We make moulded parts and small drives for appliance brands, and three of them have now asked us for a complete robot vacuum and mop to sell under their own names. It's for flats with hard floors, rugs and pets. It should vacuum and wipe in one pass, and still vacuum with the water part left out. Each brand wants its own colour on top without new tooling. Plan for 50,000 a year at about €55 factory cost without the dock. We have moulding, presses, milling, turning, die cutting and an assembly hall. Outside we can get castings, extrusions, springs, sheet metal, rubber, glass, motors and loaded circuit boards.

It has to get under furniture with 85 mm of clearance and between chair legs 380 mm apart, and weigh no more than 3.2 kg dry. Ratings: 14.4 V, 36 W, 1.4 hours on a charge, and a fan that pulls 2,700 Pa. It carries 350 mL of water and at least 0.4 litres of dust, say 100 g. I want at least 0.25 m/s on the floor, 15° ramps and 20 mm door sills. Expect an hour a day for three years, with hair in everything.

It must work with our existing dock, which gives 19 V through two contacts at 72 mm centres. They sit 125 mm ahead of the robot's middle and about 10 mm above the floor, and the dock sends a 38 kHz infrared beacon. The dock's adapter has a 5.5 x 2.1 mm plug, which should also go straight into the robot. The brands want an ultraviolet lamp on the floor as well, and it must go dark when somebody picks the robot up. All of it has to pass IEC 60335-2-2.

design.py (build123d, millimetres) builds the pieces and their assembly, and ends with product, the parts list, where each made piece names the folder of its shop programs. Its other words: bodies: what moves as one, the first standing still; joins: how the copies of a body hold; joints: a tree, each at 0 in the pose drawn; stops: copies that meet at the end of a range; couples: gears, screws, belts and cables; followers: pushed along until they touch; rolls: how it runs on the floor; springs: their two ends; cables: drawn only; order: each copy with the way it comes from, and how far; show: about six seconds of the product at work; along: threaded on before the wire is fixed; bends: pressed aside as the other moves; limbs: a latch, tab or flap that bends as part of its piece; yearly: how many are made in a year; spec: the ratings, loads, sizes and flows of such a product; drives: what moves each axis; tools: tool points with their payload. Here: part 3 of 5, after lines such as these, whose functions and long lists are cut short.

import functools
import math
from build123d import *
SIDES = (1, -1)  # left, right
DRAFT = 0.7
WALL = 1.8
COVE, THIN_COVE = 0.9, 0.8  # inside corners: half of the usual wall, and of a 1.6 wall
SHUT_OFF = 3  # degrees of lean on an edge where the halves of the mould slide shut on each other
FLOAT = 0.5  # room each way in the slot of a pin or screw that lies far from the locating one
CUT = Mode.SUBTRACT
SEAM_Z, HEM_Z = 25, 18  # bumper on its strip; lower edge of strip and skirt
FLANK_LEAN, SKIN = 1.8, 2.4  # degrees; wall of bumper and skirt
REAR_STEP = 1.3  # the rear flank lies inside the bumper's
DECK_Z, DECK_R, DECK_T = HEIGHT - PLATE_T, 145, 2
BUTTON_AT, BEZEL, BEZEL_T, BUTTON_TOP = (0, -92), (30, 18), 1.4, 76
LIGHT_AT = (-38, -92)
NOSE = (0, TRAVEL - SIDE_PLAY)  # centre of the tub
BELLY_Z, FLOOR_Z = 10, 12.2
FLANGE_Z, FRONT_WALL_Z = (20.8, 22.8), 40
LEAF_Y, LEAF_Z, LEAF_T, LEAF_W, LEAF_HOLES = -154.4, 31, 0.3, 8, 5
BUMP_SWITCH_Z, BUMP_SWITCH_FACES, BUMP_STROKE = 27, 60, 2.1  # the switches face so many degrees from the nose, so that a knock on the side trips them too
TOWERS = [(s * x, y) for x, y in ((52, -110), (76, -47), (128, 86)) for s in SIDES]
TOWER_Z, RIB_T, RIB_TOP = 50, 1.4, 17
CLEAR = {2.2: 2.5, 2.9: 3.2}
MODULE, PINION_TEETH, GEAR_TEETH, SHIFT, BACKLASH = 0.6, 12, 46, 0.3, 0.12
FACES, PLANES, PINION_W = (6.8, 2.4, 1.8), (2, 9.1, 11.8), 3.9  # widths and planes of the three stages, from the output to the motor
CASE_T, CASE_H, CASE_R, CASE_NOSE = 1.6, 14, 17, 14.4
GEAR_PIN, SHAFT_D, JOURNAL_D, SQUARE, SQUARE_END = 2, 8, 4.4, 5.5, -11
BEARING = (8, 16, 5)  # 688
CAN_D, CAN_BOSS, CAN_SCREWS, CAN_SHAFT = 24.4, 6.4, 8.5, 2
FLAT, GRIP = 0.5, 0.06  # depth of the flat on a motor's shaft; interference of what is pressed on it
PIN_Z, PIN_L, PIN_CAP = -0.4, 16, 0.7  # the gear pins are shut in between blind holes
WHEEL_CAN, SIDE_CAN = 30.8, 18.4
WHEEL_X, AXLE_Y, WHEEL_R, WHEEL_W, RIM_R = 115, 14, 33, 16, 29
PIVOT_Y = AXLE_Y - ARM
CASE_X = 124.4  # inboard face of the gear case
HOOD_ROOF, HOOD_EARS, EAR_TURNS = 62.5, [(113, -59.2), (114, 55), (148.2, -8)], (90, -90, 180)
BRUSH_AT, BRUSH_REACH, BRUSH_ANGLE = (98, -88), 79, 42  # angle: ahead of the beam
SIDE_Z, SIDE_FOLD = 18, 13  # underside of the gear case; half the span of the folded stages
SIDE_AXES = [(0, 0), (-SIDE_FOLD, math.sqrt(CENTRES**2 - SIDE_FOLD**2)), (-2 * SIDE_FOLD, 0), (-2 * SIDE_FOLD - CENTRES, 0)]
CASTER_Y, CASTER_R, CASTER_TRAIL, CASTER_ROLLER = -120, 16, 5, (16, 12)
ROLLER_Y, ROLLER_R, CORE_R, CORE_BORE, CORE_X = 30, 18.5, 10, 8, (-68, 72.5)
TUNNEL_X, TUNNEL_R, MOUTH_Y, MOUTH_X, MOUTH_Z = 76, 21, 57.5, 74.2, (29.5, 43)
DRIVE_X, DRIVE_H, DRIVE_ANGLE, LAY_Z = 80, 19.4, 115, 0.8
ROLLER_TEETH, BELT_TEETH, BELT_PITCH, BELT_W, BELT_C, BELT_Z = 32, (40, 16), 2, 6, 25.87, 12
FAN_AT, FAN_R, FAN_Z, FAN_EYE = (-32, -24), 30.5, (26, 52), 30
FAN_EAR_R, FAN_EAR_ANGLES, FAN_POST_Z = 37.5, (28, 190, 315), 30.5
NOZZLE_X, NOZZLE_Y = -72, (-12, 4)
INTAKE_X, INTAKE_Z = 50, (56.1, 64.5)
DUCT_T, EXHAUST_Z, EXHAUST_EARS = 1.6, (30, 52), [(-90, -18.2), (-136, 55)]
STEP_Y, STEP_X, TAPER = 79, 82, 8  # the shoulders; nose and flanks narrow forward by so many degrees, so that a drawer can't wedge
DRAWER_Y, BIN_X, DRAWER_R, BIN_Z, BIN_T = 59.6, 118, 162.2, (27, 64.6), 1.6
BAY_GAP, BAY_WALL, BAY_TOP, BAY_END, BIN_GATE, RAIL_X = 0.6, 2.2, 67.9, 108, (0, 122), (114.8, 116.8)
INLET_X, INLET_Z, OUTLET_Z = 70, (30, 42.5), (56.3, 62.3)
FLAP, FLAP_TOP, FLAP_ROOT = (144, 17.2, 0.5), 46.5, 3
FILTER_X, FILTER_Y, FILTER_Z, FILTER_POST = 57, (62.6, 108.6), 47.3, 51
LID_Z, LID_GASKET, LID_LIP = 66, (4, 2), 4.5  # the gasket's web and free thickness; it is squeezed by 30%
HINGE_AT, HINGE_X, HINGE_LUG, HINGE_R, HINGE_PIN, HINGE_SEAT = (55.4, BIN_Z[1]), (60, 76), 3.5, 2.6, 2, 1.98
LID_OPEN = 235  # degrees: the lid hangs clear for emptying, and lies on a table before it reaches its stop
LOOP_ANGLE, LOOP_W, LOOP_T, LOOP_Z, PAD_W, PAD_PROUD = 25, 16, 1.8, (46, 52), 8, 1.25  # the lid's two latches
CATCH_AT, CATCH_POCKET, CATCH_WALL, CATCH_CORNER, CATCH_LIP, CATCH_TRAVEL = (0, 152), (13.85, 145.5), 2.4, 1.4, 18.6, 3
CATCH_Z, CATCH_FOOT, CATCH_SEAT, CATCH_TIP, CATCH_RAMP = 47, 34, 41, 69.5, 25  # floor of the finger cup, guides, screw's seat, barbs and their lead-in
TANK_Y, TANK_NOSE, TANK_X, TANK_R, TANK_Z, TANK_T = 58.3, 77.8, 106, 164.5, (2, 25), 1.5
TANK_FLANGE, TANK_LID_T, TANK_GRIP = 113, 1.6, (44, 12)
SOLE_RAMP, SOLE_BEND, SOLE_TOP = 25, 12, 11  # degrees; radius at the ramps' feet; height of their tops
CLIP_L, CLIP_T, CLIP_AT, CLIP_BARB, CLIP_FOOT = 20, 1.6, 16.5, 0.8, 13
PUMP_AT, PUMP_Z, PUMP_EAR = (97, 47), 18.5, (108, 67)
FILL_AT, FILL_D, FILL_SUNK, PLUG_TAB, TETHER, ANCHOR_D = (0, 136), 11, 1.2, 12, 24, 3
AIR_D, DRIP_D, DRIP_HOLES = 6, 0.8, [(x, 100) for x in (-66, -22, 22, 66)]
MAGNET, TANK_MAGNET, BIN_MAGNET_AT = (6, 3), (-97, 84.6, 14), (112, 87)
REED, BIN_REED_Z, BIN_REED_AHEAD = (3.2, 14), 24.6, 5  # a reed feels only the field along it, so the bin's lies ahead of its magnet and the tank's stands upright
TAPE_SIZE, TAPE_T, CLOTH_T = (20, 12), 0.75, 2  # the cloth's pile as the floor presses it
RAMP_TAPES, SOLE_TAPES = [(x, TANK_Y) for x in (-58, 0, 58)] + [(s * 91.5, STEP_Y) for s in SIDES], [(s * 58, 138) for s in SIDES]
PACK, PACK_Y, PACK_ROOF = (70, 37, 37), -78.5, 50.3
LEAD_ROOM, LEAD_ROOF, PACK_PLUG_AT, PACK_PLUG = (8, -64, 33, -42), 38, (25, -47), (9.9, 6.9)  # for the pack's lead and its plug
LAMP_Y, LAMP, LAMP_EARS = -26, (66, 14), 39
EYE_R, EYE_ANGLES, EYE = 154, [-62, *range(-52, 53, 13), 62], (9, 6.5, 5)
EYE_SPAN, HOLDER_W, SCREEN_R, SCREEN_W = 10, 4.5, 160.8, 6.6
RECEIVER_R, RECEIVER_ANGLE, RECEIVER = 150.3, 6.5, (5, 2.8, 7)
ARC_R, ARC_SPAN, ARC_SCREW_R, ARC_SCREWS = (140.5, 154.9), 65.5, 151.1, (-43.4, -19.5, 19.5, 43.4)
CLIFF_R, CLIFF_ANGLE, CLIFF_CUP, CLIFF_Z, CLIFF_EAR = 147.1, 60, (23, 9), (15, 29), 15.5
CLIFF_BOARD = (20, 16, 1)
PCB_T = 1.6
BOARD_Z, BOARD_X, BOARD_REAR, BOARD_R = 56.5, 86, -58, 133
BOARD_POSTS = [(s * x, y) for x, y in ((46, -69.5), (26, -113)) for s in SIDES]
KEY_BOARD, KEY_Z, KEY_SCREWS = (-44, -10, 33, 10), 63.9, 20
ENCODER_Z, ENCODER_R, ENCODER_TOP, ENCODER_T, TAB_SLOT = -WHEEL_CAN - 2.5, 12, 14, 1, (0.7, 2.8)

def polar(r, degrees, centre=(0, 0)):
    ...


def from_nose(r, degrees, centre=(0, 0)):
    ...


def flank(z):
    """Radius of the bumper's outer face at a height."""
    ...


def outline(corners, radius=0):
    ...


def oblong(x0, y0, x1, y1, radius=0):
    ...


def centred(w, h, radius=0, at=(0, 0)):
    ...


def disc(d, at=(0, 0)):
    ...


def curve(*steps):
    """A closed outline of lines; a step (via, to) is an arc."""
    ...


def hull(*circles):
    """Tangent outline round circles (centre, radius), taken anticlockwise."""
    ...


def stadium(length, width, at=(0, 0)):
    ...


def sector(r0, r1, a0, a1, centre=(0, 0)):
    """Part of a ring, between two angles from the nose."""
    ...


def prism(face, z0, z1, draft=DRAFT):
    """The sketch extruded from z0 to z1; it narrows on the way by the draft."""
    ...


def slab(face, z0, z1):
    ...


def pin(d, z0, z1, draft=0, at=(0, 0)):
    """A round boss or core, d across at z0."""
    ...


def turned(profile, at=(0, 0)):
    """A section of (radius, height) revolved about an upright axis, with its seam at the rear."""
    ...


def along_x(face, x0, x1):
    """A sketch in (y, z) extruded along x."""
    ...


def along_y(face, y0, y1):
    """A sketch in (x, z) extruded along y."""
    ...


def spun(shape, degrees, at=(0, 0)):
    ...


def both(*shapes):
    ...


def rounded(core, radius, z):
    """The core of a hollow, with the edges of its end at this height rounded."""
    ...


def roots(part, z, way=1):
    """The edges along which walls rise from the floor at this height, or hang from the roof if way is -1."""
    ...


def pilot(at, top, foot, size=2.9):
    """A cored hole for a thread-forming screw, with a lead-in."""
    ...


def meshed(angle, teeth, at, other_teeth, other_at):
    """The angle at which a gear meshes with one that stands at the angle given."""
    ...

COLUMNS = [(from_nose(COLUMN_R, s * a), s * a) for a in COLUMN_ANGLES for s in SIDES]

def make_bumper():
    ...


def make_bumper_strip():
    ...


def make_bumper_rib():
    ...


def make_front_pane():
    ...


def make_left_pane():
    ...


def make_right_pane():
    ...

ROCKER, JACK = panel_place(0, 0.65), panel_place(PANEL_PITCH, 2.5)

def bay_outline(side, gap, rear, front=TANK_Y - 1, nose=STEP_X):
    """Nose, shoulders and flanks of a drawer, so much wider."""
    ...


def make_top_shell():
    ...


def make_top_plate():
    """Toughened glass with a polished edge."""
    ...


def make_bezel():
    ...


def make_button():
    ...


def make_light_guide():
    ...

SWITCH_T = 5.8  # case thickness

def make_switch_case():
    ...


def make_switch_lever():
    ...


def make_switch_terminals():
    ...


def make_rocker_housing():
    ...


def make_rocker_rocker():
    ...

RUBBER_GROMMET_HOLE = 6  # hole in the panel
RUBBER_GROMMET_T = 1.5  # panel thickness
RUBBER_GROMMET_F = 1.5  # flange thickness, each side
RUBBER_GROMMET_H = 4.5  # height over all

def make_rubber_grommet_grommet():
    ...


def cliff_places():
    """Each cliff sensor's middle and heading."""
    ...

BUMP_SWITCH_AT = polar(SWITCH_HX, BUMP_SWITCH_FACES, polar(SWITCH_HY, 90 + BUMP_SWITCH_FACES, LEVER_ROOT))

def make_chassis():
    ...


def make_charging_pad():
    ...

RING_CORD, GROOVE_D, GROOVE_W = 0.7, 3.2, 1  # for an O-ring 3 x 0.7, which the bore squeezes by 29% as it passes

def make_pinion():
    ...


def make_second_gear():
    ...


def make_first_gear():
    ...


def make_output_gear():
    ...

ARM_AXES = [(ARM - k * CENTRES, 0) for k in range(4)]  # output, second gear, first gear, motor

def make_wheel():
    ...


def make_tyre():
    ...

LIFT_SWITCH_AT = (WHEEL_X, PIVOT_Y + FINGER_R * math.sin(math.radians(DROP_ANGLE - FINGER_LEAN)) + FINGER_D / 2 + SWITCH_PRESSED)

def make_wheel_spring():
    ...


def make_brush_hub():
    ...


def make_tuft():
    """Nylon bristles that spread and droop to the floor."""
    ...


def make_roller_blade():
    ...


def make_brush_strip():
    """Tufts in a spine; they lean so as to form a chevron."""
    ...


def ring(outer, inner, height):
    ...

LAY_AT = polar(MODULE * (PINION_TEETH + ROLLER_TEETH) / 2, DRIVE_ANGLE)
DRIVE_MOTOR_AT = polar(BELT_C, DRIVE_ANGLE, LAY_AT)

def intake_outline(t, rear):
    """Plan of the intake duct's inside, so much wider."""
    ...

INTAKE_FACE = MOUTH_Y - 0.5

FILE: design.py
def make_intake_lid():
    high = INTAKE_Z[1]
    with BuildPart() as lid:
        add([slab(intake_outline(DUCT_T, INTAKE_FACE - 0.15), high, high + DUCT_T), slab(oblong(-INTAKE_X - 6, MOUTH_Y - 2, INTAKE_X + 6, INTAKE_FACE - 0.11), high, high + 3)])
        add(slab(oblong(0.1 - INTAKE_X, MOUTH_Y - 2, INTAKE_X - 0.1, INTAKE_FACE - 0.11), OUTLET_Z[1], high))  # the gasket's upper seat
        add(slab(intake_outline(-0.15, MOUTH_Y - 4) - intake_outline(-1.3, 70), high - 1, high))  # locates it for welding
    return lid.part


def exhaust_outline(t, run=0):
    """Plan of the exhaust duct's inside, so much wider; run: how far it goes past its two mouths."""
    x0, x1, y0, y1 = -101 - t, -86.8 + t, 61.1 - t, 74.4 + t
    mouth_x, (n0, n1) = NOZZLE_X + 2.6 + run, (NOZZLE_Y[0] - t - 0.2, NOZZLE_Y[1] + t + 0.2)
    end = lambda y: -147.3 - run + (y - 59.5) * 0.47
    corners = [(mouth_x, n0), (mouth_x, n1), (x1, n1), (x1, y1), (end(y1), y1), (end(y0), y0), (x0, y0), (x0, n0)]
    face = outline(corners)
    near = lambda shape, *points: [v for v in shape.vertices() if any(math.dist((v.X, v.Y), p) < 0.01 for p in points)]
    face = face.fillet_2d(12 + t, near(face, corners[3], corners[7]))
    return face.fillet_2d(3.6 - t, near(face, corners[2], corners[6]))


def make_exhaust_duct():
    low, high = EXHAUST_Z
    with BuildPart() as duct:
        add(prism(exhaust_outline(DUCT_T), low - DUCT_T, high))
        add([slab(hull((at, 3.6), ((at[0], at[1] + 7), 3.5)), low - DUCT_T, low) for at in EXHAUST_EARS])
        add([rounded(prism(exhaust_outline(0, 3), high, low), THIN_COVE, low), *[pin(CLEAR[2.9], low - DUCT_T, low, at=at) for at in EXHAUST_EARS]], mode=CUT)
        add(prism(oblong(NOZZLE_X - 0.6, NOZZLE_Y[0] - 0.2, NOZZLE_X + 6, NOZZLE_Y[1] + 0.2), high, low), mode=CUT)  # square, where the fan's nozzle goes in
    return duct.part


def make_exhaust_lid():
    high = EXHAUST_Z[1]
    with BuildPart() as lid:
        add(slab(exhaust_outline(DUCT_T), high, high + DUCT_T))
        add([slab(f, high - 1, high) for f in (exhaust_outline(-0.15, -3.2) - exhaust_outline(-1.3, 3)).faces()])  # locates it for welding
    return lid.part


FAN_GASKET, PACK_PAD = (FAN_EYE + 8, FAN_EYE, 3.5), (40, 24, 2)
# each of these gaskets is squeezed by 30 to 36%
INLET_GASKET = (2 * MOUTH_X, MOUTH_Z[1] - MOUTH_Z[0], 2.5, 6.5, 4, 4)  # opening; webs below, above and beside it; thickness
OUTLET_GASKET = (2 * INTAKE_X, OUTLET_Z[1] - OUTLET_Z[0], 6.5, 2.2, 6, 4)
FILTER_GASKET, HEPA_SEAL = (2 * INTAKE_X - 4, BIN_Z[1] - OUTLET_Z[0], 5, 2), (107, 39, 3, 6)  # opening, web, thickness


def make_fan_gasket():
    return ring(*FAN_GASKET)


def frame_gasket(long, high, below, above, beside, thickness):
    with BuildPart() as gasket:
        with BuildSketch():
            with Locations((0, (above - below) / 2)):
                RectangleRounded(long + 2 * beside, below + high + above, 2)
            RectangleRounded(long, high, 1, mode=CUT)
        extrude(amount=thickness)
    return gasket.part


def make_inlet_gasket():
    return frame_gasket(*INLET_GASKET)


def make_outlet_gasket():
    return frame_gasket(*OUTLET_GASKET)


def make_filter_seal():
    """Round the HEPA element's edge: it seals the element and holds it in the frame."""
    long, wide, web, thickness = HEPA_SEAL
    return frame_gasket(long, wide, web, web, web, thickness)


def filter_gasket_corners():
    """Open at the top, where the lid's gasket closes it."""
    long, high, web, _ = FILTER_GASKET
    half = [(long / 2 + web, -web), (long / 2 + web, high - 0.1), (long / 2, high - 0.1), (long / 2, 0)]
    return [*half, *[(-x, y) for x, y in half[::-1]]]


def make_filter_gasket():
    with BuildPart() as gasket:
        extrude(outline(filter_gasket_corners(), 1), FILTER_GASKET[3], dir=(0, 0, 1))
    return gasket.part


def make_inlet_flap():
    """The draught opens it; it keeps the dust in when the drawer is out."""
    with BuildPart() as flap:
        add(slab(centred(*FLAP[:2], 1), 0, FLAP[2]))
    return flap.part


def make_pack_pad():
    with BuildPart() as pad:
        add(slab(centred(*PACK_PAD[:2], 2), 0, PACK_PAD[2]))
    return pad.part


# ---- Dust bin
def drawer_outline(side, front, nose, radius, t, corner=0.8):
    """A drawer's plan, so much narrower; the corners that lead the way in are round."""
    plan = bay_outline(side, -t, 180, front + t, nose)
    leading = [v for v in plan.vertices() if v.Y < STEP_Y - 5 or (v.Y < 170 and abs(v.X) > STEP_X + 10)]
    return (plan.fillet_2d(max(2.4 - t, corner), leading) & disc(2 * (radius - t))).face()


def bin_outline(t=0):
    plan = drawer_outline(BIN_X, DRAWER_Y, STEP_X, DRAWER_R, t, 1.4)
    return plan.fillet_2d(THIN_COVE + t, [v for v in plan.vertices() if math.dist((abs(v.X), v.Y), (STEP_X - t, STEP_Y + t)) < 1])


def bin_ports():
    y0, y1 = DRAWER_Y - 1, DRAWER_Y + BIN_T + 1
    return [along_y(oblong(-INLET_X, INLET_Z[0], INLET_X, INLET_Z[1], 2), y0, y1), along_y(oblong(2 - INTAKE_X, OUTLET_Z[0], INTAKE_X - 2, OUTLET_Z[1], 1.5), y0, y1)]


def catch_pocket(t, corner=0):
    return oblong(-CATCH_POCKET[0] - t, CATCH_POCKET[1] - t, CATCH_POCKET[0] + t, 175, corner)


def finger_notch():
    half = CATCH_POCKET[0] - CATCH_WALL - 0.3
    return prism(oblong(-half, 157, half, 170), CATCH_Z - 2.5 - CATCH_TRAVEL, BIN_Z[1], -SHUT_OFF)


def hinge_bores(d, reach=0):
    return both(along_x(disc(d, HINGE_AT), HINGE_X[0], HINGE_X[1] + reach))


def at_latches(*shapes):
    """Shapes drawn at the middle of the rear, turned to the places of the lid's latches."""
    return [spun(shape, -s * LOOP_ANGLE) for s in SIDES for shape in shapes]


def make_bin():
    low, high = BIN_Z
    floor, ledge, y = low + BIN_T, LOOP_Z[1], HINGE_AT[0]
    flute = lambda t: prism(oblong(-10 - t, DRAWER_R - 4 - t, 10 + t, 170, 2 + t), low, ledge + t)  # lets a fingertip under the latch
    stop = polar(LID_Z + BIN_T - high, LID_OPEN + 90, polar(DRAWER_Y - y, LID_OPEN, HINGE_AT))  # the open lid's edge lies here
    lug = curve((y - HINGE_R, high), ((y, high + HINGE_R), (y + HINGE_R, high)), (DRAWER_Y + 1, high), polar(7.5, -50, stop), polar(3.8, 130, stop))
    post = outline([(FILTER_Y[1] - 24, floor), (FILTER_Y[1] + 4.4, floor), (FILTER_Y[1] + 4, high - 2), (FILTER_Y[1] + 1.5, high - 2), (FILTER_Y[1] - 0.05, high - 5),
        (FILTER_Y[1] - 0.2, FILTER_Z), (FILTER_Y[1] - 23.7, FILTER_Z)])
    with BuildPart() as tub:
        add(prism(bin_outline(), high, low))
        room = (bin_outline(BIN_T) - catch_pocket(BIN_T, CATCH_CORNER + BIN_T)).face()
        room = room.fillet_2d(CATCH_CORNER, room.vertices().sort_by(Axis.Y)[-2:])
        add(rounded(prism(room, high, floor) - at_latches(flute(BIN_T)), THIN_COVE, floor), mode=CUT)
        pocket, back = (rounded(prism(plan, high, floor), THIN_COVE, floor) for plan in (catch_pocket(0, CATCH_CORNER), disc(2 * (DRAWER_R - BIN_T))))
        add([pocket & back, finger_notch(), *at_latches(flute(0))], mode=CUT)
        add([pin(5.4, CATCH_SEAT, floor, -DRAFT, CATCH_AT), pin(MAGNET[0] + 3, floor, floor + 4.5, DRAFT, BIN_MAGNET_AT)])
        add([pilot(CATCH_AT, CATCH_SEAT, CATCH_SEAT - 10), pin(MAGNET[0] + 0.1, floor, floor + 4.5, -DRAFT, BIN_MAGNET_AT)], mode=CUT)
        add(both(along_x(post, 0, 70) & prism(centred(2, 200, at=(FILTER_POST, 100)), floor, high)))  # carry the filter and press it against its gasket
        fillet([edge for edge in roots(tub.part, floor) if abs(abs(edge.center().X) - FILTER_POST) < 2 and edge.center().Y < FILTER_Y[1] + 5], THIN_COVE)
        # hinge lugs and the pads that the lid's latches hook under
        for x in (HINGE_X[0], HINGE_X[1] - HINGE_LUG):
            strip = oblong(x, 40, x + HINGE_LUG, 70)
            add(both(along_x(lug, 0, 90) & (prism(strip, high, low) + slab(strip, high, high + HINGE_R))))
        lead_in = outline([(DRAWER_R + 0.1, high), (DRAWER_R + PAD_PROUD, high), (DRAWER_R + 0.3, LID_Z), (DRAWER_R + 0.1, LID_Z)])
        add(at_latches(prism(oblong(-PAD_W / 2, DRAWER_R - 1, PAD_W / 2, DRAWER_R + PAD_PROUD), high, ledge), along_x(lead_in, -PAD_W / 2, PAD_W / 2)))
        add([*bin_ports(), *hinge_bores(HINGE_SEAT)], mode=CUT)
    return tub.part


FILTER_MID, FILTER_SIZE = (0, sum(FILTER_Y) / 2), (2 * FILTER_X, FILTER_Y[1] - FILTER_Y[0])
MESH_T, SPONGE_T, HEPA_T, FILTER_COVE = 0.5, 2, HEPA_SEAL[3], 0.7
LAYER, HEPA_Z = (FILTER_SIZE[0] - 3.2, FILTER_SIZE[1] - 3.2, 1.2), FILTER_Z + 1.2 + MESH_T + SPONGE_T
MESH = (LAYER[0] - 2 * FILTER_COVE, LAYER[1] - 2 * FILTER_COVE, LAYER[2])  # lies flat inside the frame's rounded corners


def filter_outline(t=0):
    return centred(FILTER_SIZE[0] + 2 * t, FILTER_SIZE[1] + 2 * t, max(2 + t, 1), FILTER_MID)


def latch_windows():
    return at_latches(prism(oblong(-PAD_W / 2 - 1.1, DRAWER_R - 0.7, PAD_W / 2 + 1.1, DRAWER_R + 6), LID_Z + BIN_T, LOOP_Z[1] - 0.05, SHUT_OFF))


def make_bin_lid():
    top, (y, z), web = LID_Z + BIN_T, HINGE_AT, LID_GASKET[0]
    x0, x1, inner = HINGE_X[0] + HINGE_LUG + 0.3, HINGE_X[1] - HINGE_LUG - 0.3, DRAWER_R + 0.1
    knuckle = curve((y - HINGE_R, LID_Z), (y - HINGE_R, z), ((y, z - HINGE_R), (y + HINGE_R, z)), (y + HINGE_R, LID_Z))
    lead_in = outline([(inner, LOOP_Z[0]), (inner + 1, LOOP_Z[0]), (inner, LOOP_Z[0] + 2.5)])
    loop = prism(oblong(-LOOP_W / 2, inner, LOOP_W / 2, inner + LOOP_T), LID_Z, LOOP_Z[0]) - along_x(lead_in, -LOOP_W, LOOP_W)
    lip = (bin_outline(web + THIN_COVE) - catch_pocket(web + THIN_COVE)) - (bin_outline(web + THIN_COVE + 1.5) - catch_pocket(web + THIN_COVE + 1.5)) - filter_outline(2.2)
    with BuildPart() as lid:
        add(slab((bin_outline() - catch_pocket(0.1)).face(), LID_Z, top))
        add([prism(f, LID_Z, LID_Z - LID_LIP) for f in lip.faces()])
        add(both(prism(centred(1.4, 24, at=(HEPA_SEAL[0] / 2 - 1, FILTER_MID[1])), LID_Z, HEPA_Z + HEPA_T + 0.2)))  # keep the draught from lifting the HEPA element
        fillet(roots(lid.part, LID_Z, -1), THIN_COVE)
        add(both(along_x(knuckle, x0, x1), slab(oblong(x0, y - HINGE_R, x1, DRAWER_Y + 1), LID_Z, top)))
        add(at_latches(loop, slab(oblong(-LOOP_W / 2, DRAWER_R - 2, LOOP_W / 2, inner + LOOP_T), LID_Z, top)))
        add([*latch_windows(), *hinge_bores(HINGE_PIN + 0.2)], mode=CUT)
    return lid.part


def lid_gasket_outline():
    """It lies on the bin's rim and on the filter frame's, and so parts the clean side from the dirty one."""
    web = LID_GASKET[0]
    return (bin_outline() - catch_pocket(0.1) - (bin_outline(web) - catch_pocket(web) - filter_outline(1.3)) - filter_outline(1.3 - web)).face()


def make_lid_gasket():
    with BuildPart() as gasket:
        extrude(lid_gasket_outline(), LID_GASKET[1], dir=(0, 0, 1))
    return gasket.part


def filter_outlet():
    return prism(centred(2 * INTAKE_X - 4, 8, at=(0, FILTER_Y[0])), HEPA_Z + HEPA_T + 0.2, 70, -SHUT_OFF)


def make_filter_frame():
    high, floor = BIN_Z[1], FILTER_Z + 1.2
    with BuildPart() as frame:
        add(prism(filter_outline(), high, FILTER_Z))
        add(both(prism(centred(1.4, 4, at=(FILTER_POST - 1.9, FILTER_Y[1] + 1)), high, FILTER_Z)))  # centre it between the bin's posts
        add(rounded(prism(filter_outline(-1.4), high, floor), FILTER_COVE, floor), mode=CUT)
        add([slab(centred(22, FILTER_SIZE[1] - 12, 2, (25 * (k - 1.5), FILTER_MID[1])), FILTER_Z, floor) for k in range(4)], mode=CUT)
        add(filter_outlet(), mode=CUT)
    return frame.part


def filter_layer(long, wide, radius, thickness):
    with BuildPart() as layer:
        with BuildSketch():
            RectangleRounded(long, wide, radius)
        extrude(amount=thickness)
    return layer.part


def make_filter_mesh():
    return filter_layer(*MESH, MESH_T)


def make_filter_sponge():
    return filter_layer(*LAYER, SPONGE_T)


def make_hepa_filter():
    (long, wide, _, _), pleats = HEPA_SEAL, 25
    with BuildPart() as hepa:
        add(filter_layer(long, wide, 1, HEPA_T))
        pitch = (long - 4) / pleats
        for k in range(pleats):
            x = 2 - long / 2 + k * pitch
            add(along_y(outline([(x + 0.2, HEPA_T), (x + pitch / 2, 0.8), (x + pitch - 0.2, HEPA_T)]), 1.5 - wide / 2, wide / 2 - 1.5), mode=CUT)
    return hepa.part


def finger_cup(mouth=BIN_Z[1], floor=CATCH_Z, lean=SHUT_OFF):
    """The core of the catch's cup, or of the hollow under it; its sides lean so much."""
    half, front = CATCH_POCKET[0] - CATCH_WALL - 0.25, CATCH_POCKET[1] + 1.75
    core = (prism(oblong(-half, 130, half, 175), mouth, floor, lean) & prism(oblong(-20, front, 20, 180), mouth, floor)).solid()
    return rounded(core.fillet(CATCH_CORNER, [edge for edge in core.edges() if edge.bounding_box().size.Z > 1]), THIN_COVE, floor)


def make_bin_catch():
    """A finger in its cup presses it down and pulls the bin out by the lip. It slides in the pocket over 30 mm, and its back bears on the wall right under the barbs."""
    top, under, half, front = BIN_Z[1], CATCH_Z - 2, CATCH_POCKET[0] - 0.25, CATCH_POCKET[1] + 0.15
    rim = flank(BAY_TOP) - REAR_STEP - SKIN - 0.08  # the inside of the shell's rim
    crest = (rim - 1.3, CATCH_TIP)
    toe = polar(7, 180 + CATCH_RAMP, crest)
    barb = outline([(toe[0] - 0.3, top), (DRAWER_R, top), (DRAWER_R, CATCH_TIP), crest, toe])
    with BuildPart() as catch:
        add(prism((oblong(-half, front, half, 175, CATCH_CORNER) & disc(2 * (DRAWER_R - BIN_T - 0.2))).face(), top, CATCH_FOOT))
        add([finger_cup(), finger_cup(CATCH_FOOT, under, DRAFT)], mode=CUT)
        add(both(along_x(barb, 0, 20) & prism((oblong(half - CATCH_WALL, 140, half, 175) & disc(2 * rim)).face(), top, CATCH_TIP)))
        lip = oblong(-CATCH_LIP / 2, DRAWER_R - 3, CATCH_LIP / 2, DRAWER_R - 0.4)
        add([slab(lip, under, CATCH_Z), prism((lip - oblong(-half, 0, half, DRAWER_R - 2.2)).face(), CATCH_Z, CATCH_Z + 5)])
        add(pin(10.6, under, CATCH_SEAT - 2, DRAFT, CATCH_AT))  # a well for the screw's head
        add([pin(7.7, CATCH_Z, CATCH_SEAT, DRAFT, CATCH_AT), pin(6.2, CATCH_SEAT - 2, CATCH_SEAT, at=CATCH_AT)], mode=CUT)
    return catch.part


CATCH_SPRING = (8, 0.6, CATCH_SEAT - 2 - BIN_Z[0] - BIN_T)  # outside, wire, fitted length


def make_catch_spring():
    return ring(CATCH_SPRING[0], CATCH_SPRING[0] - 2 * CATCH_SPRING[1], CATCH_SPRING[2])


# ---- Water tank and cloth. The tank comes out on its own, for filling and for dry work
RAMP_L = (SOLE_TOP - TANK_Z[0]) / math.sin(math.radians(SOLE_RAMP)) - SOLE_BEND * math.tan(math.radians(SOLE_RAMP / 2))  # its straight part


def tank_outline(t=0):
    return drawer_outline(TANK_X, TANK_Y, TANK_NOSE, TANK_R, t)


def tank_grip(t=0):
    """A hollow in the rear, where the fingers reach behind the lid's lip."""
    return oblong(-TANK_GRIP[0] / 2 - t, TANK_R - TANK_GRIP[1] - t, TANK_GRIP[0] / 2 + t, 185, 6 + t)


def bend_centre(front):
    """Of the curve at the foot of the ramp that begins at this y."""
    lean = math.radians(SOLE_RAMP)
    return front + RAMP_L * math.cos(lean) + SOLE_BEND * math.sin(lean), TANK_Z[0] + SOLE_BEND


def sole_line(front, t, ramp):
    """From the rear along the sole, round the bend and so far up the ramp, at t above the sole."""
    centre, r = bend_centre(front), SOLE_BEND - t
    knee = polar(r, -90 - SOLE_RAMP, centre)
    return [(170, TANK_Z[0] + t), polar(r, -90, centre), (polar(r, -90 - SOLE_RAMP / 2, centre), knee), polar(ramp, 180 - SOLE_RAMP, knee)]


def under_sole(t=0):
    """All that lies below the tank's sole, if that were raised by t: nose and shoulders each have a ramp."""
    below = lambda front: along_x(curve(*sole_line(front, t, RAMP_L + 4), (front - 6, -5), (170, -5)), -130, 130)
    return below(TANK_Y) + both(below(STEP_Y) & prism(oblong(TANK_NOSE - t, STEP_Y - 2, 129, 169), SOLE_TOP + 5, -5, -DRAFT))


def tape_places():
    """On the sole's face; z points into the tank."""
    lean = math.radians(SOLE_RAMP)
    middle = lambda front: sole_line(front, 0, RAMP_L / 2)[-1]
    ramps = [Plane((x, *middle(front)), x_dir=(1, 0, 0), z_dir=(0, math.sin(lean), math.cos(lean))).location for x, front in RAMP_TAPES]
    return ramps + [Location((*at, TANK_Z[0])) for at in SOLE_TAPES]


def clip_barb(more=0):
    """Plan of the left clip's barb, from the clip's root; with more, of its notch in the bay's wall."""
    high = BAY_GAP + CLIP_BARB + more
    return [(0, 1.3 - CLIP_AT + more / 5), (high, -CLIP_AT - 0.75 * more), (0, -CLIP_L - 5 * more)]


def air_port(reach=0):
    return along_y(disc(AIR_D, (PUMP_AT[0], PUMP_Z)), STEP_Y - 1 - reach, STEP_Y + 2.2)


def make_tank():
    low, high = TANK_Z
    *magnet, seat = TANK_MAGNET
    beds = lambda t: [slab(centred(TAPE_SIZE[0] + 0.6 + 2 * t, TAPE_SIZE[1] + 0.6 + 2 * t, 0.3 + t, tuple((at * Pos(0, 0, TAPE_T)).position)[:2]), 0, high) for at in tape_places()]
    clip = outline([(0, 1), *clip_barb(), (-CLIP_T, -CLIP_L), (-CLIP_T, 1)])
    with BuildPart() as tank:
        add(prism((tank_outline() - tank_grip()).face(), high, 0) - under_sole())
        raised = under_sole(TANK_T + 2 * TAPE_T)
        core = (prism(tank_outline(TANK_T), high, 0) - under_sole(TANK_T)).solid()
        core = core.fillet(THIN_COVE, [edge for edge in core.edges() if edge.center().Z < low + 2 * TANK_T and edge.center().Y > BAY_END])  # runs on up the ramps
        add(core - [prism(tank_grip(TANK_T), high, 0, -DRAFT), *[bed & raised for bed in beds(TANK_T)]], mode=CUT)
        add(both(spun(prism(clip, high, CLIP_FOOT), -TAPER, (STEP_X, STEP_Y))))  # the two hold it in with about 20 N
        add(pin(MAGNET[0] + 3, seat + 4.5, low, -DRAFT, magnet) - under_sole(TANK_T))  # the magnet is potted in this well
        sunk = under_sole(2 * TAPE_T)
        add([bed & sunk for bed in beds(0)], mode=CUT)  # the tapes are sunk, so that the sole backs the cloth and bare hooks touch no carpet
        add([pin(MAGNET[0] + 0.1, seat, seat + 4.5, -DRAFT, magnet), *[pin(DRIP_D, low, low + TANK_T, at=at) for at in DRIP_HOLES], air_port()], mode=CUT)
    return tank.part


def make_tank_lid():
    """Its flanges ride on the bay's walls. The filler lies in a dish, so that the tank is filled lying level."""
    low, (x, y) = TANK_Z[1], FILL_AT
    top, tip = low + TANK_LID_T, x + FILL_D / 2 + 2 + PLUG_TAB
    dish = lambda t: oblong(x - TETHER - 5 - t, y - 9 - t, tip + 8 + t, y + 9 + t, 5 + t)
    dip = lambda t: oblong(tip - 7 - t, y - 8 - t, tip + 7 + t, y + 8 + t, 4 + t)  # for a fingertip under the plug's tab
    locator = (tank_outline(TANK_T + 0.2) - tank_grip(TANK_T + 0.2)) - (tank_outline(TANK_T + 1.2) - tank_grip(TANK_T + 1.2))
    with BuildPart() as lid:
        add(slab((tank_outline() + (oblong(-TANK_FLANGE, STEP_Y, TANK_FLANGE, 180, 4) & disc(2 * TANK_R))).face(), low, top))
        add([slab(locator.face(), low - 1, low), slab(dish(1.3), top - FILL_SUNK - 1.2, low), slab(dip(1.3), top - FILL_SUNK - 4, low)])  # the rim locates it for welding
        add(prism(sector(TANK_R - 1.8, TANK_R, 174, 186), low, low - 6))  # finger lip
        add([slab(dish(0), top - FILL_SUNK, top), slab(dip(0), top - FILL_SUNK - 2.8, top), pin(FILL_D, 0, top, at=FILL_AT), pin(ANCHOR_D, 0, top, at=(x - TETHER, y))], mode=CUT)
    return lid.part

def make_fill_plug():
    """Its wall is squeezed by a sixth, and a bead springs out under the lid. A tab peels it out; a strap with a barbed stud keeps it on the tank."""
    r, stud = FILL_D / 2 + 0.3, ANCHOR_D / 2 + 0.15
    with BuildPart() as plug:
        add([slab(hull(((0, 0), r + 1.7), ((FILL_D / 2 + PLUG_TAB - 3, 0), 5)), 0, FILL_SUNK), slab(oblong(-TETHER, -2, 0, 2), 0, 0.8), pin(7, 0, FILL_SUNK, at=(-TETHER, 0))])
        add(turned([(r, 0), (r, -1.3), (r + 0.25, -1.9), (r - 0.8, -3.6), (r - 1.8, -3.6), (r - 1.8, 0)]))
        add(turned([(0, 0), (stud, 0), (stud, -1.25), (stud + 0.4, -1.6), (0.8, -4), (0, -4)], (-TETHER, 0)))
    return plug.part


CLOTH_RAMP, CLOTH_SLIT = RAMP_L - 1, (TANK_NOSE - 4.5, TANK_NOSE + 1.5)  # how far its three flaps go up the ramps; the slits between them


def cloth_outline(nose, shoulder):
    """With the flaps' front edges at these values of y."""
    side, root = TANK_X - 1.5, bend_centre(STEP_Y)[0] + 2
    half = [(CLOTH_SLIT[0], nose), (CLOTH_SLIT[0], root), (CLOTH_SLIT[1], root), (CLOTH_SLIT[1], shoulder), (side, shoulder), (side, 170)]
    return ((outline([*half, *[(-x, y) for x, y in half[::-1]]]) & disc(2 * (TANK_R - 1.5))) - tank_grip(1)).face()


def make_mop_cloth():
    def section(front):
        rear, foot, (via, knee), tip = sole_line(front, -CLOTH_T, CLOTH_RAMP)
        upper = sole_line(front, 0, CLOTH_RAMP)
        return curve(*upper, tip, knee, (via, foot), rear)

    with BuildPart() as cloth:
        add([along_x(section(TANK_Y), -TANK_NOSE, TANK_NOSE), *both(along_x(section(STEP_Y), TANK_NOSE, TANK_X))])
        add(slab(cloth_outline(TANK_Y - 5, STEP_Y - 5), -1, TANK_Z[1]), mode=Mode.INTERSECT)
    return cloth.part


def make_tape():
    with BuildPart() as tape:
        Box(*TAPE_SIZE, TAPE_T, align=(Align.CENTER, Align.CENTER, Align.MIN))
    return tape.part


# ---- Sensors' housings and the bare circuit boards
def make_cliff_housing():
    (long, wide), (low, high) = CLIFF_CUP, CLIFF_Z
    with BuildPart() as cup:
        add([prism(centred(long + 0.3, wide + 0.3, 1), high, low), slab(hull(((CLIFF_EAR, 0), 2.8), ((long / 2 - 3, 0), 3.4)), high - 1.6, high)])
        add(prism(centred(CLIFF_BOARD[0] + 0.04, wide - 2.4, 0.3), low + 1.2, high, -DRAFT), mode=CUT)
        add(pin(CLEAR[2.2], high - 1.6, high, at=(CLIFF_EAR, 0)), mode=CUT)
    return cup.part


def screw_room(d, angle):
    """The second screw locates the carrier; the others stand in slots that point at it."""
    at, fixed = from_nose(ARC_SCREW_R, angle), ARC_SCREWS[1]
    return disc(d, at) if angle == fixed else spun(stadium(d + 2 * FLOAT, d), (angle + fixed) / 2, at)


def make_sensor_carrier():
    """Baffles keep each pair from seeing its neighbours."""
    low = FRONT_WALL_Z + PCB_T
    high, r0, r1, side = low + EYE[2] + 0.4, EYE_R - EYE[1] - 0.6, ARC_R[1] - 0.4, (EYE_SPAN + HOLDER_W) / 2 + 0.9
    screen = (oblong(-0.6, 1 - SCREEN_R, 0.6, -r0 - 0.1) + oblong(-SCREEN_W / 2, -SCREEN_R, SCREEN_W / 2, 1.2 - SCREEN_R)).face()
    walls = [screen, *[oblong(s * side - 0.6, -r1 + 0.3, s * side + 0.6, -r0 - 0.1) for s in SIDES]]
    with BuildPart() as carrier:
        add(slab(sector(r0, r1, -ARC_SPAN, ARC_SPAN), high, high + 1.5))
        add([spun(slab(oblong(-SCREEN_W / 2, -SCREEN_R, SCREEN_W / 2, -r0 - 1), high, high + 1.5), a) for a in EYE_ANGLES])
        add([spun(slab(oblong(-6.5, -r0 - 1, 6.5, 3 - r0, 1), high, high + 1.5), s * RECEIVER_ANGLE) for s in SIDES])
        add([spun(slab(oblong(-RECEIVER[0] / 2 - 0.4, -SCREEN_R, RECEIVER[0] / 2 + 0.4, RECEIVER[1] / 2 + 0.4 - RECEIVER_R), high, high + 1.5), s * RECEIVER_ANGLE) for s in SIDES], mode=CUT)
        add([spun(prism(wall, high, low), a) for a in EYE_ANGLES for wall in walls])
        add([prism(screw_room(5, a), high, low) for a in ARC_SCREWS])
        add(both(spun(prism(oblong(-3.4, -ARC_SCREW_R - 2.3, 0, 2.3 - ARC_SCREW_R), high, low), ARC_SCREWS[-1])))  # ties the outer posts to their baffles
        add([prism(screw_room(CLEAR[2.2], a), high + 1.5, low) for a in ARC_SCREWS], mode=CUT)
    return carrier.part


def main_board_plan():
    corner = -math.sqrt(BOARD_R**2 - BOARD_X**2)
    return curve((BOARD_X, BOARD_REAR), (-BOARD_X, BOARD_REAR), (-BOARD_X, corner), ((0, -BOARD_R), (BOARD_X, corner)))


# name: plan, thickness, holes (place, diameter)
BOARDS = {
    "main": (main_board_plan, PCB_T, [(at, 3.2) for at in BOARD_POSTS] + [(at, 8) for at in TOWERS[:2]]),
    "obstacle": (lambda: sector(*ARC_R, -ARC_SPAN, ARC_SPAN), PCB_T, [(from_nose(ARC_SCREW_R, a), 2.5) for a in ARC_SCREWS]),
    "key": (lambda: oblong(*KEY_BOARD, 2), PCB_T, [((s * KEY_SCREWS, 0), 2.5) for s in SIDES]),
    "cliff": (lambda: oblong(-CLIFF_BOARD[0] / 2, 0, CLIFF_BOARD[0] / 2, CLIFF_BOARD[1]), CLIFF_BOARD[2], []),
    "encoder": (lambda: curve(polar(ENCODER_R, 40), (polar(ENCODER_R, 0), polar(ENCODER_R, -40)), (polar(ENCODER_R, -90), polar(ENCODER_R, -140)),
        (polar(ENCODER_R, 180), polar(ENCODER_R, 140)), (polar(ENCODER_R, 140)[0], ENCODER_TOP), (polar(ENCODER_R, 40)[0], ENCODER_TOP)), ENCODER_T, [((0, 0), 3)]),
}


def bare_board(name):
    plan, thickness, holes = BOARDS[name]
    with BuildPart() as board:
        extrude(plan(), thickness, dir=(0, 0, 1))
        for at, d in holes:
            with Locations(at):
                Hole(d / 2)
    return board.part


def make_main_board():
    """With the holes for the power sockets' retention clips."""
    with BuildPart() as board:
        add(bare_board("main"))
        for family, ways, at, heading in (MAIN_SOCKETS["battery"], MAIN_SOCKETS["roller"]):
            with Locations(on(at, 0, heading)):
                with GridLocations((ways - 1) * PLUGS[family][0] + 4.3, 0, 2, 1), Locations((0, -0.35)):
                    Hole(1.2)
    return board.part


def make_obstacle_board():
    return bare_board("obstacle")


def make_key_board():
    return bare_board("key")


def make_cliff_board():
    return bare_board("cliff")


def make_encoder_board():
    """With plated slots for the motor's tabs."""
    with BuildPart() as board:
        add(bare_board("encoder"))
        with BuildSketch():
            with Locations(*[(s * (CAN_D / 2 - 3), 0) for s in SIDES]):
                SlotOverall(TAB_SLOT[1], TAB_SLOT[0], rotation=90)
        extrude(amount=ENCODER_T, mode=CUT)
    return board.part


# ---- Bought parts, drawn to their sizes
def pan_screw(d, length, head, high, tip):
    with BuildPart() as screw:
        add(turned([(0, -length), (tip[0] / 2, -length), (d / 2, tip[1] - length), (d / 2, 0), (head / 2, 0), (head / 2, high * 0.58), (head * 0.33, high), (0, high)]))
        add([spun(prism(centred(head * 0.55, head * 0.13), high, high * 0.35, 0), a) for a in (0, 90)], mode=CUT)
    return screw.part


@functools.cache
def tapping(d, length):
    return pan_screw(d, length, *{2.2: (4.2, 1.8, (0.4, 1.76)), 2.9: (5.5, 2.4, (0.6, 2.32))}[d])


def machine_screw(d, length):
    return pan_screw(d, length, 2 * d, 0.82 * d, (0.75 * d, 0.12 * d))


def revolved(profile):
    with BuildPart() as part:
        with BuildSketch(Plane.XZ):
            Polygon(*profile, align=None)
        revolve(axis=Axis.Z)
    return part.part


def dowel(d, length):
    return revolved([(0, 0), (0.4 * d, 0), (d / 2, 0.1 * d), (d / 2, length - 0.1 * d), (0.4 * d, length), (0, length)])


def make_grip_ring():
    """It stands clear above the bore and carries only the caster's weight, so that the whole caster pulls out by hand for cleaning."""
    with BuildPart() as clip:
        Torus((GROOVE_D - 0.06 + RING_CORD) / 2, RING_CORD / 2)
    return clip.part


def can_motor(d, length, boss_d, shaft, screws, thread, tabs):
    """The can lies below z = 0, and its screws along x."""
    with BuildPart() as can:
        add(turned([(shaft / 2 + 0.05, 1.5), (boss_d / 2, 1.5), (boss_d / 2, 0), (d / 2 - 0.6, 0), (d / 2, -0.6), (d / 2, 3 - length),
            (d / 2 - 0.3, 3 - length), (d / 2 - 0.3, -length), (shaft / 2 + 0.05, -length)]))
        add([pin(thread, 0, -3.5, at=(s * screws, 0)) for s in SIDES], mode=CUT)
        add([slab(centred(0.5, 2.4, at=(s * (d / 2 - 3), 0)), -length, -length - tabs) for s in SIDES])
    return can.part


def motor_shaft(d, tail, nose, flat):
    with BuildPart() as shaft:
        add(turned([(0, -tail), (d / 2, -tail), (d / 2, nose - 0.2), (d / 2 - 0.2, nose), (0, nose)]))
        add(slab(oblong(d / 2 - FLAT, -d, d, d), nose - flat, nose), mode=CUT)
    return shaft.part


FAN_EAR_Z = FAN_POST_Z + RUBBER_GROMMET_F + RUBBER_GROMMET_T


def make_fan_housing():
    """Brushless blower with its driver; z = 0 is the floor, so its heights are the robot's."""
    low, high = FAN_Z
    x, (y0, y1) = NOZZLE_X - FAN_AT[0], (y - FAN_AT[1] for y in NOZZLE_Y)
    with BuildPart() as fan:
        add([pin(2 * FAN_R, low + 3, high), pin(40, low, low + 3), slab(oblong(x, y0 + 0.2, -8, y1 - 0.2), EXHAUST_Z[0] + 0.2, high - 0.2)])
        add([slab(hull((polar(FAN_EAR_R, a), 5), (polar(FAN_R - 4, a), 5.5)), FAN_EAR_Z - RUBBER_GROMMET_T, FAN_EAR_Z) for a in FAN_EAR_ANGLES])
        add([pin(2 * FAN_R - 3, low + 5.6, high - 1.5), pin(FAN_EYE, high - 2, high), slab(oblong(x - 1, y0 + 1.4, -8, y1 - 1.4), low + 5.6, high - 1.5)], mode=CUT)
        add(pin(18, low + 5, low + 12))
        add([pin(3.1, low + 2, low + 12), *[pin(RUBBER_GROMMET_HOLE, 0, high, at=polar(FAN_EAR_R, a)) for a in FAN_EAR_ANGLES]], mode=CUT)
    return fan.part


def make_fan_impeller():
    low, high = FAN_Z[0] + 12.1, FAN_Z[1] - 2.2
    vane = curve(polar(14, 0), (polar(19, 20), polar(24, 45)), polar(24, 48), (polar(18.6, 23), polar(14, 5)))
    with BuildPart() as impeller:
        add([pin(48, low, low + 1.2), pin(3, FAN_Z[0] + 2.1, low), pin(12, low + 1.2, low + 5, 35), *[spun(slab(vane, low + 1.2, high - 1), 40 * k) for k in range(9)]])
        add(turned([(FAN_EYE / 2 - 0.5, high - 1), (24, high - 1), (24, high), (FAN_EYE / 2 - 0.5, high)]))
    return impeller.part


def make_air_valve():
    """A thin lip seals on the pump's nozzle with about 1 N of drag; the bill keeps the water in."""
    r = AIR_D / 2 + 0.25
    return revolved([(2.4, 1), (r + 1.2, 1), (r + 1.2, 0), (r, 0), (r, -1.7), (r + 0.25, -2.1), (2.6, -4), (2.5, -6), (0.5, -10), (0, -10), (0, -9), (1.8, -5.6),
        (1.8, -1), (1.42, -0.6), (1.42, -0.2)])


def make_pack_plug():
    """A receptacle that snaps into a panel, with the pack's plug in it from below."""
    long, wide = PACK_PLUG
    barb = along_y(outline([(long / 2 - 0.2, -0.05), (long / 2 + 0.7, -0.05), (long / 2 - 0.2, -4)]), -1.5, 1.5)
    with BuildPart() as pair:
        add([slab(centred(long, wide), -10, 6.8), slab(centred(long + 3, wide), WALL, WALL + 1.2), *both(barb)])
        add([slab(centred(long - 0.3, wide - 2), -18, -10), slab(oblong(-1.7, -wide / 2 - 1.6, 1.7, 0), -15, -7)])  # plug and latch
    return pair.part


def make_battery():
    with BuildPart() as pack:
        Box(*PACK, align=(Align.CENTER, Align.CENTER, Align.MIN))
        fillet(pack.edges().filter_by(Axis.X), 9)
    return pack.part


def make_lamp():
    with BuildPart() as lamp:
        add([slab(centred(*LAMP, 2), BELLY_Z + 0.4, 19.5), slab(stadium(2 * LAMP_EARS + 6, 6), 17.5, 19.5)])
        add([slab(stadium(LAMP[0] - 10, LAMP[1] - 6), BELLY_Z, BELLY_Z + 1.2), *[pin(CLEAR[2.2], 0, 20, at=(s * LAMP_EARS, 0)) for s in SIDES]], mode=CUT)
    return lamp.part


def make_pump():
    ear = (PUMP_EAR[0] - PUMP_AT[0], PUMP_EAR[1] - PUMP_AT[1])
    with BuildPart() as pump:
        add([along_y(disc(12), 0, 17), along_y(centred(12.6, 12, 2), 17, 27), along_y(disc(3), 27, 36.5), slab(hull((ear, 2.8), ((5, ear[1] + 1), 3)), 0, 1.6)])
        add([pin(CLEAR[2.2], 0, 2, at=ear), along_y(disc(1.6), 24, 40)], mode=CUT)
    return pump.part


def make_reed_switch():
    with BuildPart() as reed:
        add(slab(centred(*REED, 0.6), 0, REED[0]))
    return reed.part


def infrared_holder(wide, lenses):
    """3 mm lenses in a black holder; they look along -y."""
    with BuildPart() as eye:
        add(slab(oblong(-wide / 2, 0, wide / 2, EYE[1]), 0, EYE[2]))
        add([along_y(disc(3.4, (x, EYE[2] / 2)), 0, 2.4) for x in lenses], mode=CUT)
        add([Solid.make_sphere(1.5).moved(Location((x, 2, EYE[2] / 2))) for x in lenses])
    return eye.part


def make_infrared_pair():
    return infrared_holder(EYE[0], (2.3, -2.3))


def make_dock_receiver():
    """Vishay Minicast; it looks along -y."""
    wide, deep, high = RECEIVER
    with BuildPart() as receiver:
        add(slab(centred(wide, deep), 0, high))
        with Locations((0, -deep / 2, high - wide / 2)):
            Sphere(2)
    return receiver.part


def make_jack():
    """Snap-in socket for a 5.5 x 2.1 plug."""
    with BuildPart() as jack:
        add([turned([(2.9, 1.6), (5, 1.6), (5, 0), (4, 0), (4, -11), (0, -11), (0, -0.5), (1, -0.5), (1, -9), (2.9, -9)]),
            *both(along_y(outline([(3.7, -1.7), (4.6, -1.7), (3.7, -7)]), -1.2, 1.2))])
        add([slab(centred(0.4, 2.4, at=(s * 2.4, 0)), -15, -11) for s in SIDES])
    return jack.part


# family: pitch, width beyond the outer pins, back and mouth from the footprint's origin, height
PLUGS = {"MF": (3, 6.65, 4.95, 4.95, 5.6), "PH": (2, 5.9, 3.2, 4.4, 5.5), "GH": (1.25, 4.5, 1.6, 2.45, 4.2)}
PLUG_NAMES = {"MF": "Molex Micro-Fit 3.0", "PH": "JST PH", "GH": "JST GH"}
PLUG_OUT = 2


@functools.cache
def connector(family, ways):
    """A side-entry socket with its keyed plug in it; the mouth looks along -y."""
    pitch, more, back, front, high = PLUGS[family]
    half = ((ways - 1) * pitch + more) / 2
    with BuildPart() as socket:
        add([slab(oblong(-half, -front, half, back), 0, high), slab(oblong(1.1 - half, -front - PLUG_OUT, half - 1.1, -front), 0.6, high - 0.6)])
        add(slab(oblong(-0.6, -front, 0.6, 0), high - 0.6, high), mode=CUT)  # keyway
    return socket.part


def make_upright_connector():
    with BuildPart() as socket:
        add([slab(centred(15.75, 4.25), 0, 4.05), slab(centred(13.6, 3), 4.05, 4.05 + PLUG_OUT)])
    return socket.part


# ---- Places
def place(origin, x=(1, 0, 0), z=(0, 0, 1)):
    return Plane(origin, x_dir=x, z_dir=z).location


def on(at, z=0, turn=0):
    return Location((*at, z), (0, 0, turn))


def under(at, z):
    return place((*at, z), z=(0, 0, -1))


def point(frame, *local):
    return [round(v, 2) for v in (frame * Location(local)).position]


def way(frame, *local):
    return [round(v, 4) for v in (frame * Location(local)).position - frame.position]


PINION_Z = CASE_H - 0.25 - PINION_W


def train(axes, output_angle):
    """Places of the output, second gear, first gear and pinion, turned into mesh."""
    angles = [output_angle]
    for k in range(3):
        angles.append(meshed(angles[k], GEAR_TEETH, axes[k], PINION_TEETH, axes[k + 1]))
    return [on(at, z, a) for at, z, a in zip(axes, (0, PLANES[0], PLANES[1], PINION_Z), angles)]


FLIP = Rot(180, 0, 0)
ARMS = [place((s * CASE_X, PIVOT_Y, WHEEL_R), (0, 1, 0), (s, 0, 0)) for s in SIDES]
ENCODERS = [arm * on((0, 0), ENCODER_Z, 90 + 90 * s) * FLIP for arm, s in zip(ARMS, SIDES)]
SIDE_CASES = [on((s * BRUSH_AT[0], BRUSH_AT[1]), SIDE_Z) for s in SIDES]
SIDE_TRAINS = [[(s * x, y) for x, y in SIDE_AXES] for s in SIDES]
BRUSH_TURNS = [-90 + s * (90 - BRUSH_ANGLE) for s in SIDES]
BRUSHES = [on((s * BRUSH_AT[0], BRUSH_AT[1]), 0, turn) for s, turn in zip(SIDES, BRUSH_TURNS)]
SIDE_MOTORS = [case * on(axes[3], CASE_H + CASE_T, 90) * FLIP for case, axes in zip(SIDE_CASES, SIDE_TRAINS)]
UNITS = [(arm, ARM_AXES, 0) for arm in ARMS] + list(zip(SIDE_CASES, SIDE_TRAINS, BRUSH_TURNS))
GEARS = [[frame * gear for gear in train(axes, turn)] for frame, axes, turn in UNITS]
ROLLER = place((0, ROLLER_Y, ROLLER_R), (0, 1, 0), (1, 0, 0))
DRIVE = ROLLER * Pos(0, 0, DRIVE_X)
ROLLER_MOTOR = DRIVE * on(DRIVE_MOTOR_AT, 0, DRIVE_ANGLE + 90)
LAYSHAFT_TURN = meshed(0, ROLLER_TEETH, (0, 0), PINION_TEETH, LAY_AT)
MOTOR_PULLEY = DRIVE * on(DRIVE_MOTOR_AT, 0, DRIVE_ANGLE)
CASTER = on((0, CASTER_Y))
CASTER_AXLE = place((0, CASTER_Y + CASTER_TRAIL, CASTER_ROLLER[0] / 2), (0, 1, 0), (1, 0, 0))
LEAF = place((0, LEAF_Y, LEAF_Z), z=(0, -1, 0))
SWITCHES = [on(BUMP_SWITCH_AT, BUMP_SWITCH_Z, 180 + BUMP_SWITCH_FACES), on((-BUMP_SWITCH_AT[0], BUMP_SWITCH_AT[1]), BUMP_SWITCH_Z + SWITCH_T, -BUMP_SWITCH_FACES) * FLIP]
SWITCHES += [place((*LIFT_SWITCH_AT, HOOD_ROOF), z=(0, 0, -1)), on((-LIFT_SWITCH_AT[0], LIFT_SWITCH_AT[1]), HOOD_ROOF - SWITCH_T, 180)]
CLIFFS = [on(at, 0, turn) for at, turn in cliff_places()]
CLIFF_BOARDS = [cup * place((0, CLIFF_CUP[1] / 2 - 1.2, CLIFF_Z[0] + 1.2), z=(0, -1, 0)) for cup in CLIFFS]
ARC_BOARD, KEY_PLACE, MAIN_PLACE = on(NOSE, FRONT_WALL_Z), on(BUTTON_AT, KEY_Z), on((0, 0), BOARD_Z)
BIN_FACE = lambda z: DRAWER_Y + (BIN_Z[1] - z) * math.tan(math.radians(DRAFT))
TANK_LEAN = lambda z: (TANK_Z[1] - z) * math.tan(math.radians(DRAFT))
LEANING = (0, -math.cos(math.radians(DRAFT)), -math.sin(math.radians(DRAFT)))  # square to the drawer's front faces
GASKETS = [place((0, BIN_FACE(z), z), z=LEANING) for z in (sum(MOUTH_Z) / 2, sum(OUTLET_Z) / 2)]
FLAP_Z = FLAP_TOP - FLAP[1] / 2
INLET_FLAP = place((0, BIN_FACE(FLAP_Z) + BIN_T + FLAP[2], FLAP_Z), z=LEANING)
FILTER_SEAL = place((0, BIN_FACE(OUTLET_Z[0]) - DRAWER_Y + FILTER_Y[0], OUTLET_Z[0]), z=LEANING)
TAPES = tape_places()
BIN_REED = Location((RAIL_X[1] + (BIN_Z[0] - BIN_REED_Z) * math.tan(math.radians(DRAFT)), BIN_MAGNET_AT[1] - BIN_REED_AHEAD, BIN_REED_Z), (0, 90 - DRAFT, 0))  # on the left rail's outer face
TANK_REED_Z = FLOOR_Z + REED[1] / 2
TANK_REED = Location((TANK_MAGNET[0], STEP_Y - BAY_GAP - BAY_WALL - TANK_LEAN(TANK_REED_Z), TANK_REED_Z), (90 - DRAFT, 0, 180))  # on the floor, against the bay's right shoulder
EYES = [(from_nose(EYE_R, a), a) for a in EYE_ANGLES]
CLIFF_EYE = (0, 0.2)


def edge_socket(family, ways, at, heading):
    """A socket whose mouth stands at the board's edge; heading is measured from the nose."""
    return family, ways, from_nose(-PLUGS[family][3] - 1, heading, at), heading


# Leads that fit each other's sockets do no harm there: PH 3 is the 19 V supply, PH 2 a 12 V load, GH 2 a plain switch contact
MAIN_SOCKETS = {
    "left wheel": edge_socket("PH", 6, (62, BOARD_REAR), 180), "right wheel": edge_socket("PH", 6, (-62, BOARD_REAR), 180),
    "battery": edge_socket("MF", 3, (31, BOARD_REAR), 180), "roller": edge_socket("MF", 2, (16.5, BOARD_REAR), 180),
    "lamp": edge_socket("PH", 2, (5.5, BOARD_REAR), 180), "fan": edge_socket("PH", 4, (-6.5, BOARD_REAR), 180),
    "rocker": edge_socket("GH", 2, (BOARD_X, -62), 90), "jack": edge_socket("PH", 3, (BOARD_X, -71.4), 90), "pump": edge_socket("PH", 2, (BOARD_X, -81.8), 90),
    "bin": edge_socket("GH", 2, (BOARD_X, -90.2), 90), "left lift": edge_socket("GH", 2, (BOARD_X, -97.4), 90),
    "right lift": edge_socket("GH", 2, (-BOARD_X, -76), -90), "tank": edge_socket("GH", 2, (-BOARD_X, -66), -90),
    "key": ("GH", 5, (68, BUTTON_AT[1]), -90),
} | {name: edge_socket(family, ways, from_nose(BOARD_R - 0.3, a), a) for name, family, ways, a in (
    ("left cliff", "GH", 4, 36), ("left bump", "GH", 2, 31), ("left brush", "PH", 2, 17), ("pads", "PH", 3, 11), ("obstacle", "GH", 10, 0),
    ("front cliff", "GH", 4, -9), ("right brush", "PH", 2, -17), ("right bump", "GH", 2, -31), ("right cliff", "GH", 4, -36))}
KEY_SOCKET = edge_socket("GH", 5, (KEY_BOARD[2], 0), 90)
CLIFF_SOCKET = edge_socket("GH", 4, (0, CLIFF_BOARD[1]), 180)
ENCODER_SOCKET = edge_socket("GH", 6, (0, ENCODER_TOP), 180)
ARC_SOCKET_AT = (0, -ARC_R[0] - 3.4)

# name: the place of the board's top face, and the socket on it
SOCKETS = {name: (MAIN_PLACE * Pos(0, 0, PCB_T), socket) for name, socket in MAIN_SOCKETS.items()} | {"key board": (KEY_PLACE * Pos(0, 0, PCB_T), KEY_SOCKET)}
SOCKETS |= {f"cliff board {k + 1}": (board * Pos(0, 0, CLIFF_BOARD[2]), CLIFF_SOCKET) for k, board in enumerate(CLIFF_BOARDS)}
SOCKETS |= {f"encoder board {k + 1}": (board * Pos(0, 0, ENCODER_T), ENCODER_SOCKET) for k, board in enumerate(ENCODERS)}


def sockets(family, ways):
    return [face * on(at, 0, heading) * connector(family, ways) for face, (f, n, at, heading) in SOCKETS.values() if (f, n) == (family, ways)]


def socket_copy(name):
    kind = SOCKETS[name][1][:2]
    return f"Plug {kind[0]}{kind[1]}-{[n for n, (_, s) in SOCKETS.items() if s[:2] == kind].index(name) + 1}"


def plug(name):
    """The middle of a plug's back; its wires leave along -y."""
    face, (family, _, at, heading) = SOCKETS[name]
    return face * on(at, 0, heading) * Pos(0, -PLUGS[family][3] - PLUG_OUT, PLUGS[family][4] / 2)


def contacts(name):
    family, ways, _, _ = SOCKETS[name][1]
    return [point(plug(name), PLUGS[family][0] * (k - (ways - 1) / 2), 0, 0) for k in range(ways)]


if __name__ == "__main__":
    small, large = tapping(2.2, 6.5), tapping(2.9, 9.5)
    output, second_gear, first_gear, pinion, gear_pin, m2 = make_output_gear(), make_second_gear(), make_first_gear(), make_pinion(), dowel(GEAR_PIN, PIN_L), machine_screw(2, 4)
    wheel_can = can_motor(CAN_D, WHEEL_CAN, CAN_BOSS, CAN_SHAFT, CAN_SCREWS, 2, -ENCODER_Z - WHEEL_CAN + ENCODER_T + 1)
    side_can = can_motor(CAN_D, SIDE_CAN, CAN_BOSS, CAN_SHAFT, CAN_SCREWS, 2, 1.5)
    wheel_shaft, side_shaft = motor_shaft(CAN_SHAFT, 4.9 - ENCODER_Z, CASE_H - 0.3, 5), motor_shaft(CAN_SHAFT, SIDE_CAN - 0.5, 5.9, 4.3)
    wheel, tyre, hub, tuft, eye, grommet, tape = make_wheel(), make_tyre(), make_brush_hub(), make_tuft(), make_infrared_pair(), make_rubber_grommet_grommet(), make_tape()
    blade, bristles, cup, cliff_board, encoder_board, pad = make_roller_blade(), make_brush_strip(), make_cliff_housing(), make_cliff_board(), make_encoder_board(), make_charging_pad()
    switch_case, switch_lever, switch_tabs, spring = make_switch_case(), make_switch_lever(), make_switch_terminals(), make_wheel_spring()
    inner_ring, outer_ring, magnet_disc = ring(10.6, BEARING[0], BEARING[2]), ring(BEARING[1], 10.7, BEARING[2]), ring(10, CAN_SHAFT + 0.04, 2)
    washer, sleeve = ring(7, 3.2, 0.5), ring(4, 3.1, RUBBER_GROMMET_H)
    lid_pin, magnet, reed = dowel(HINGE_PIN, HINGE_X[1] - HINGE_X[0]), dowel(*MAGNET), make_reed_switch()
    holder, receiver = infrared_holder(HOLDER_W, (0,)), make_dock_receiver()
    assembly = Compound(children=[
        Location() * make_chassis(),  # Chassis-1
        Location() * make_top_shell(),  # Top shell-1
        on((0, 0), DECK_Z) * make_top_plate(),  # Top plate-1
        on(BUTTON_AT, DECK_Z) * make_bezel(),  # Bezel-1
        on(BUTTON_AT) * make_button(),  # Button-1
        on(LIGHT_AT, DECK_Z - DECK_T - 3.2) * make_light_guide(),  # Light guide-1
        *[under(at, TOWER_Z - 2) * large for at in TOWERS],  # Shell screw
        ROCKER * make_rocker_housing(),  # Rocker housing-1
        ROCKER * make_rocker_rocker(),  # Rocker-1
        JACK * make_jack(),  # Charging socket-1
        Location() * make_bumper(),  # Bumper-1
        Location() * make_bumper_strip(),  # Bumper strip-1
        Location() * make_bumper_rib(),  # Bumper rib-1
        Location() * make_front_pane(),  # Front pane-1
        Location() * make_left_pane(),  # Left pane-1
        Location() * make_right_pane(),  # Right pane-1
        *[under(at, HEM_Z + 1.9) * tapping(2.2, 13) for at, _ in COLUMNS],  # Strip screw
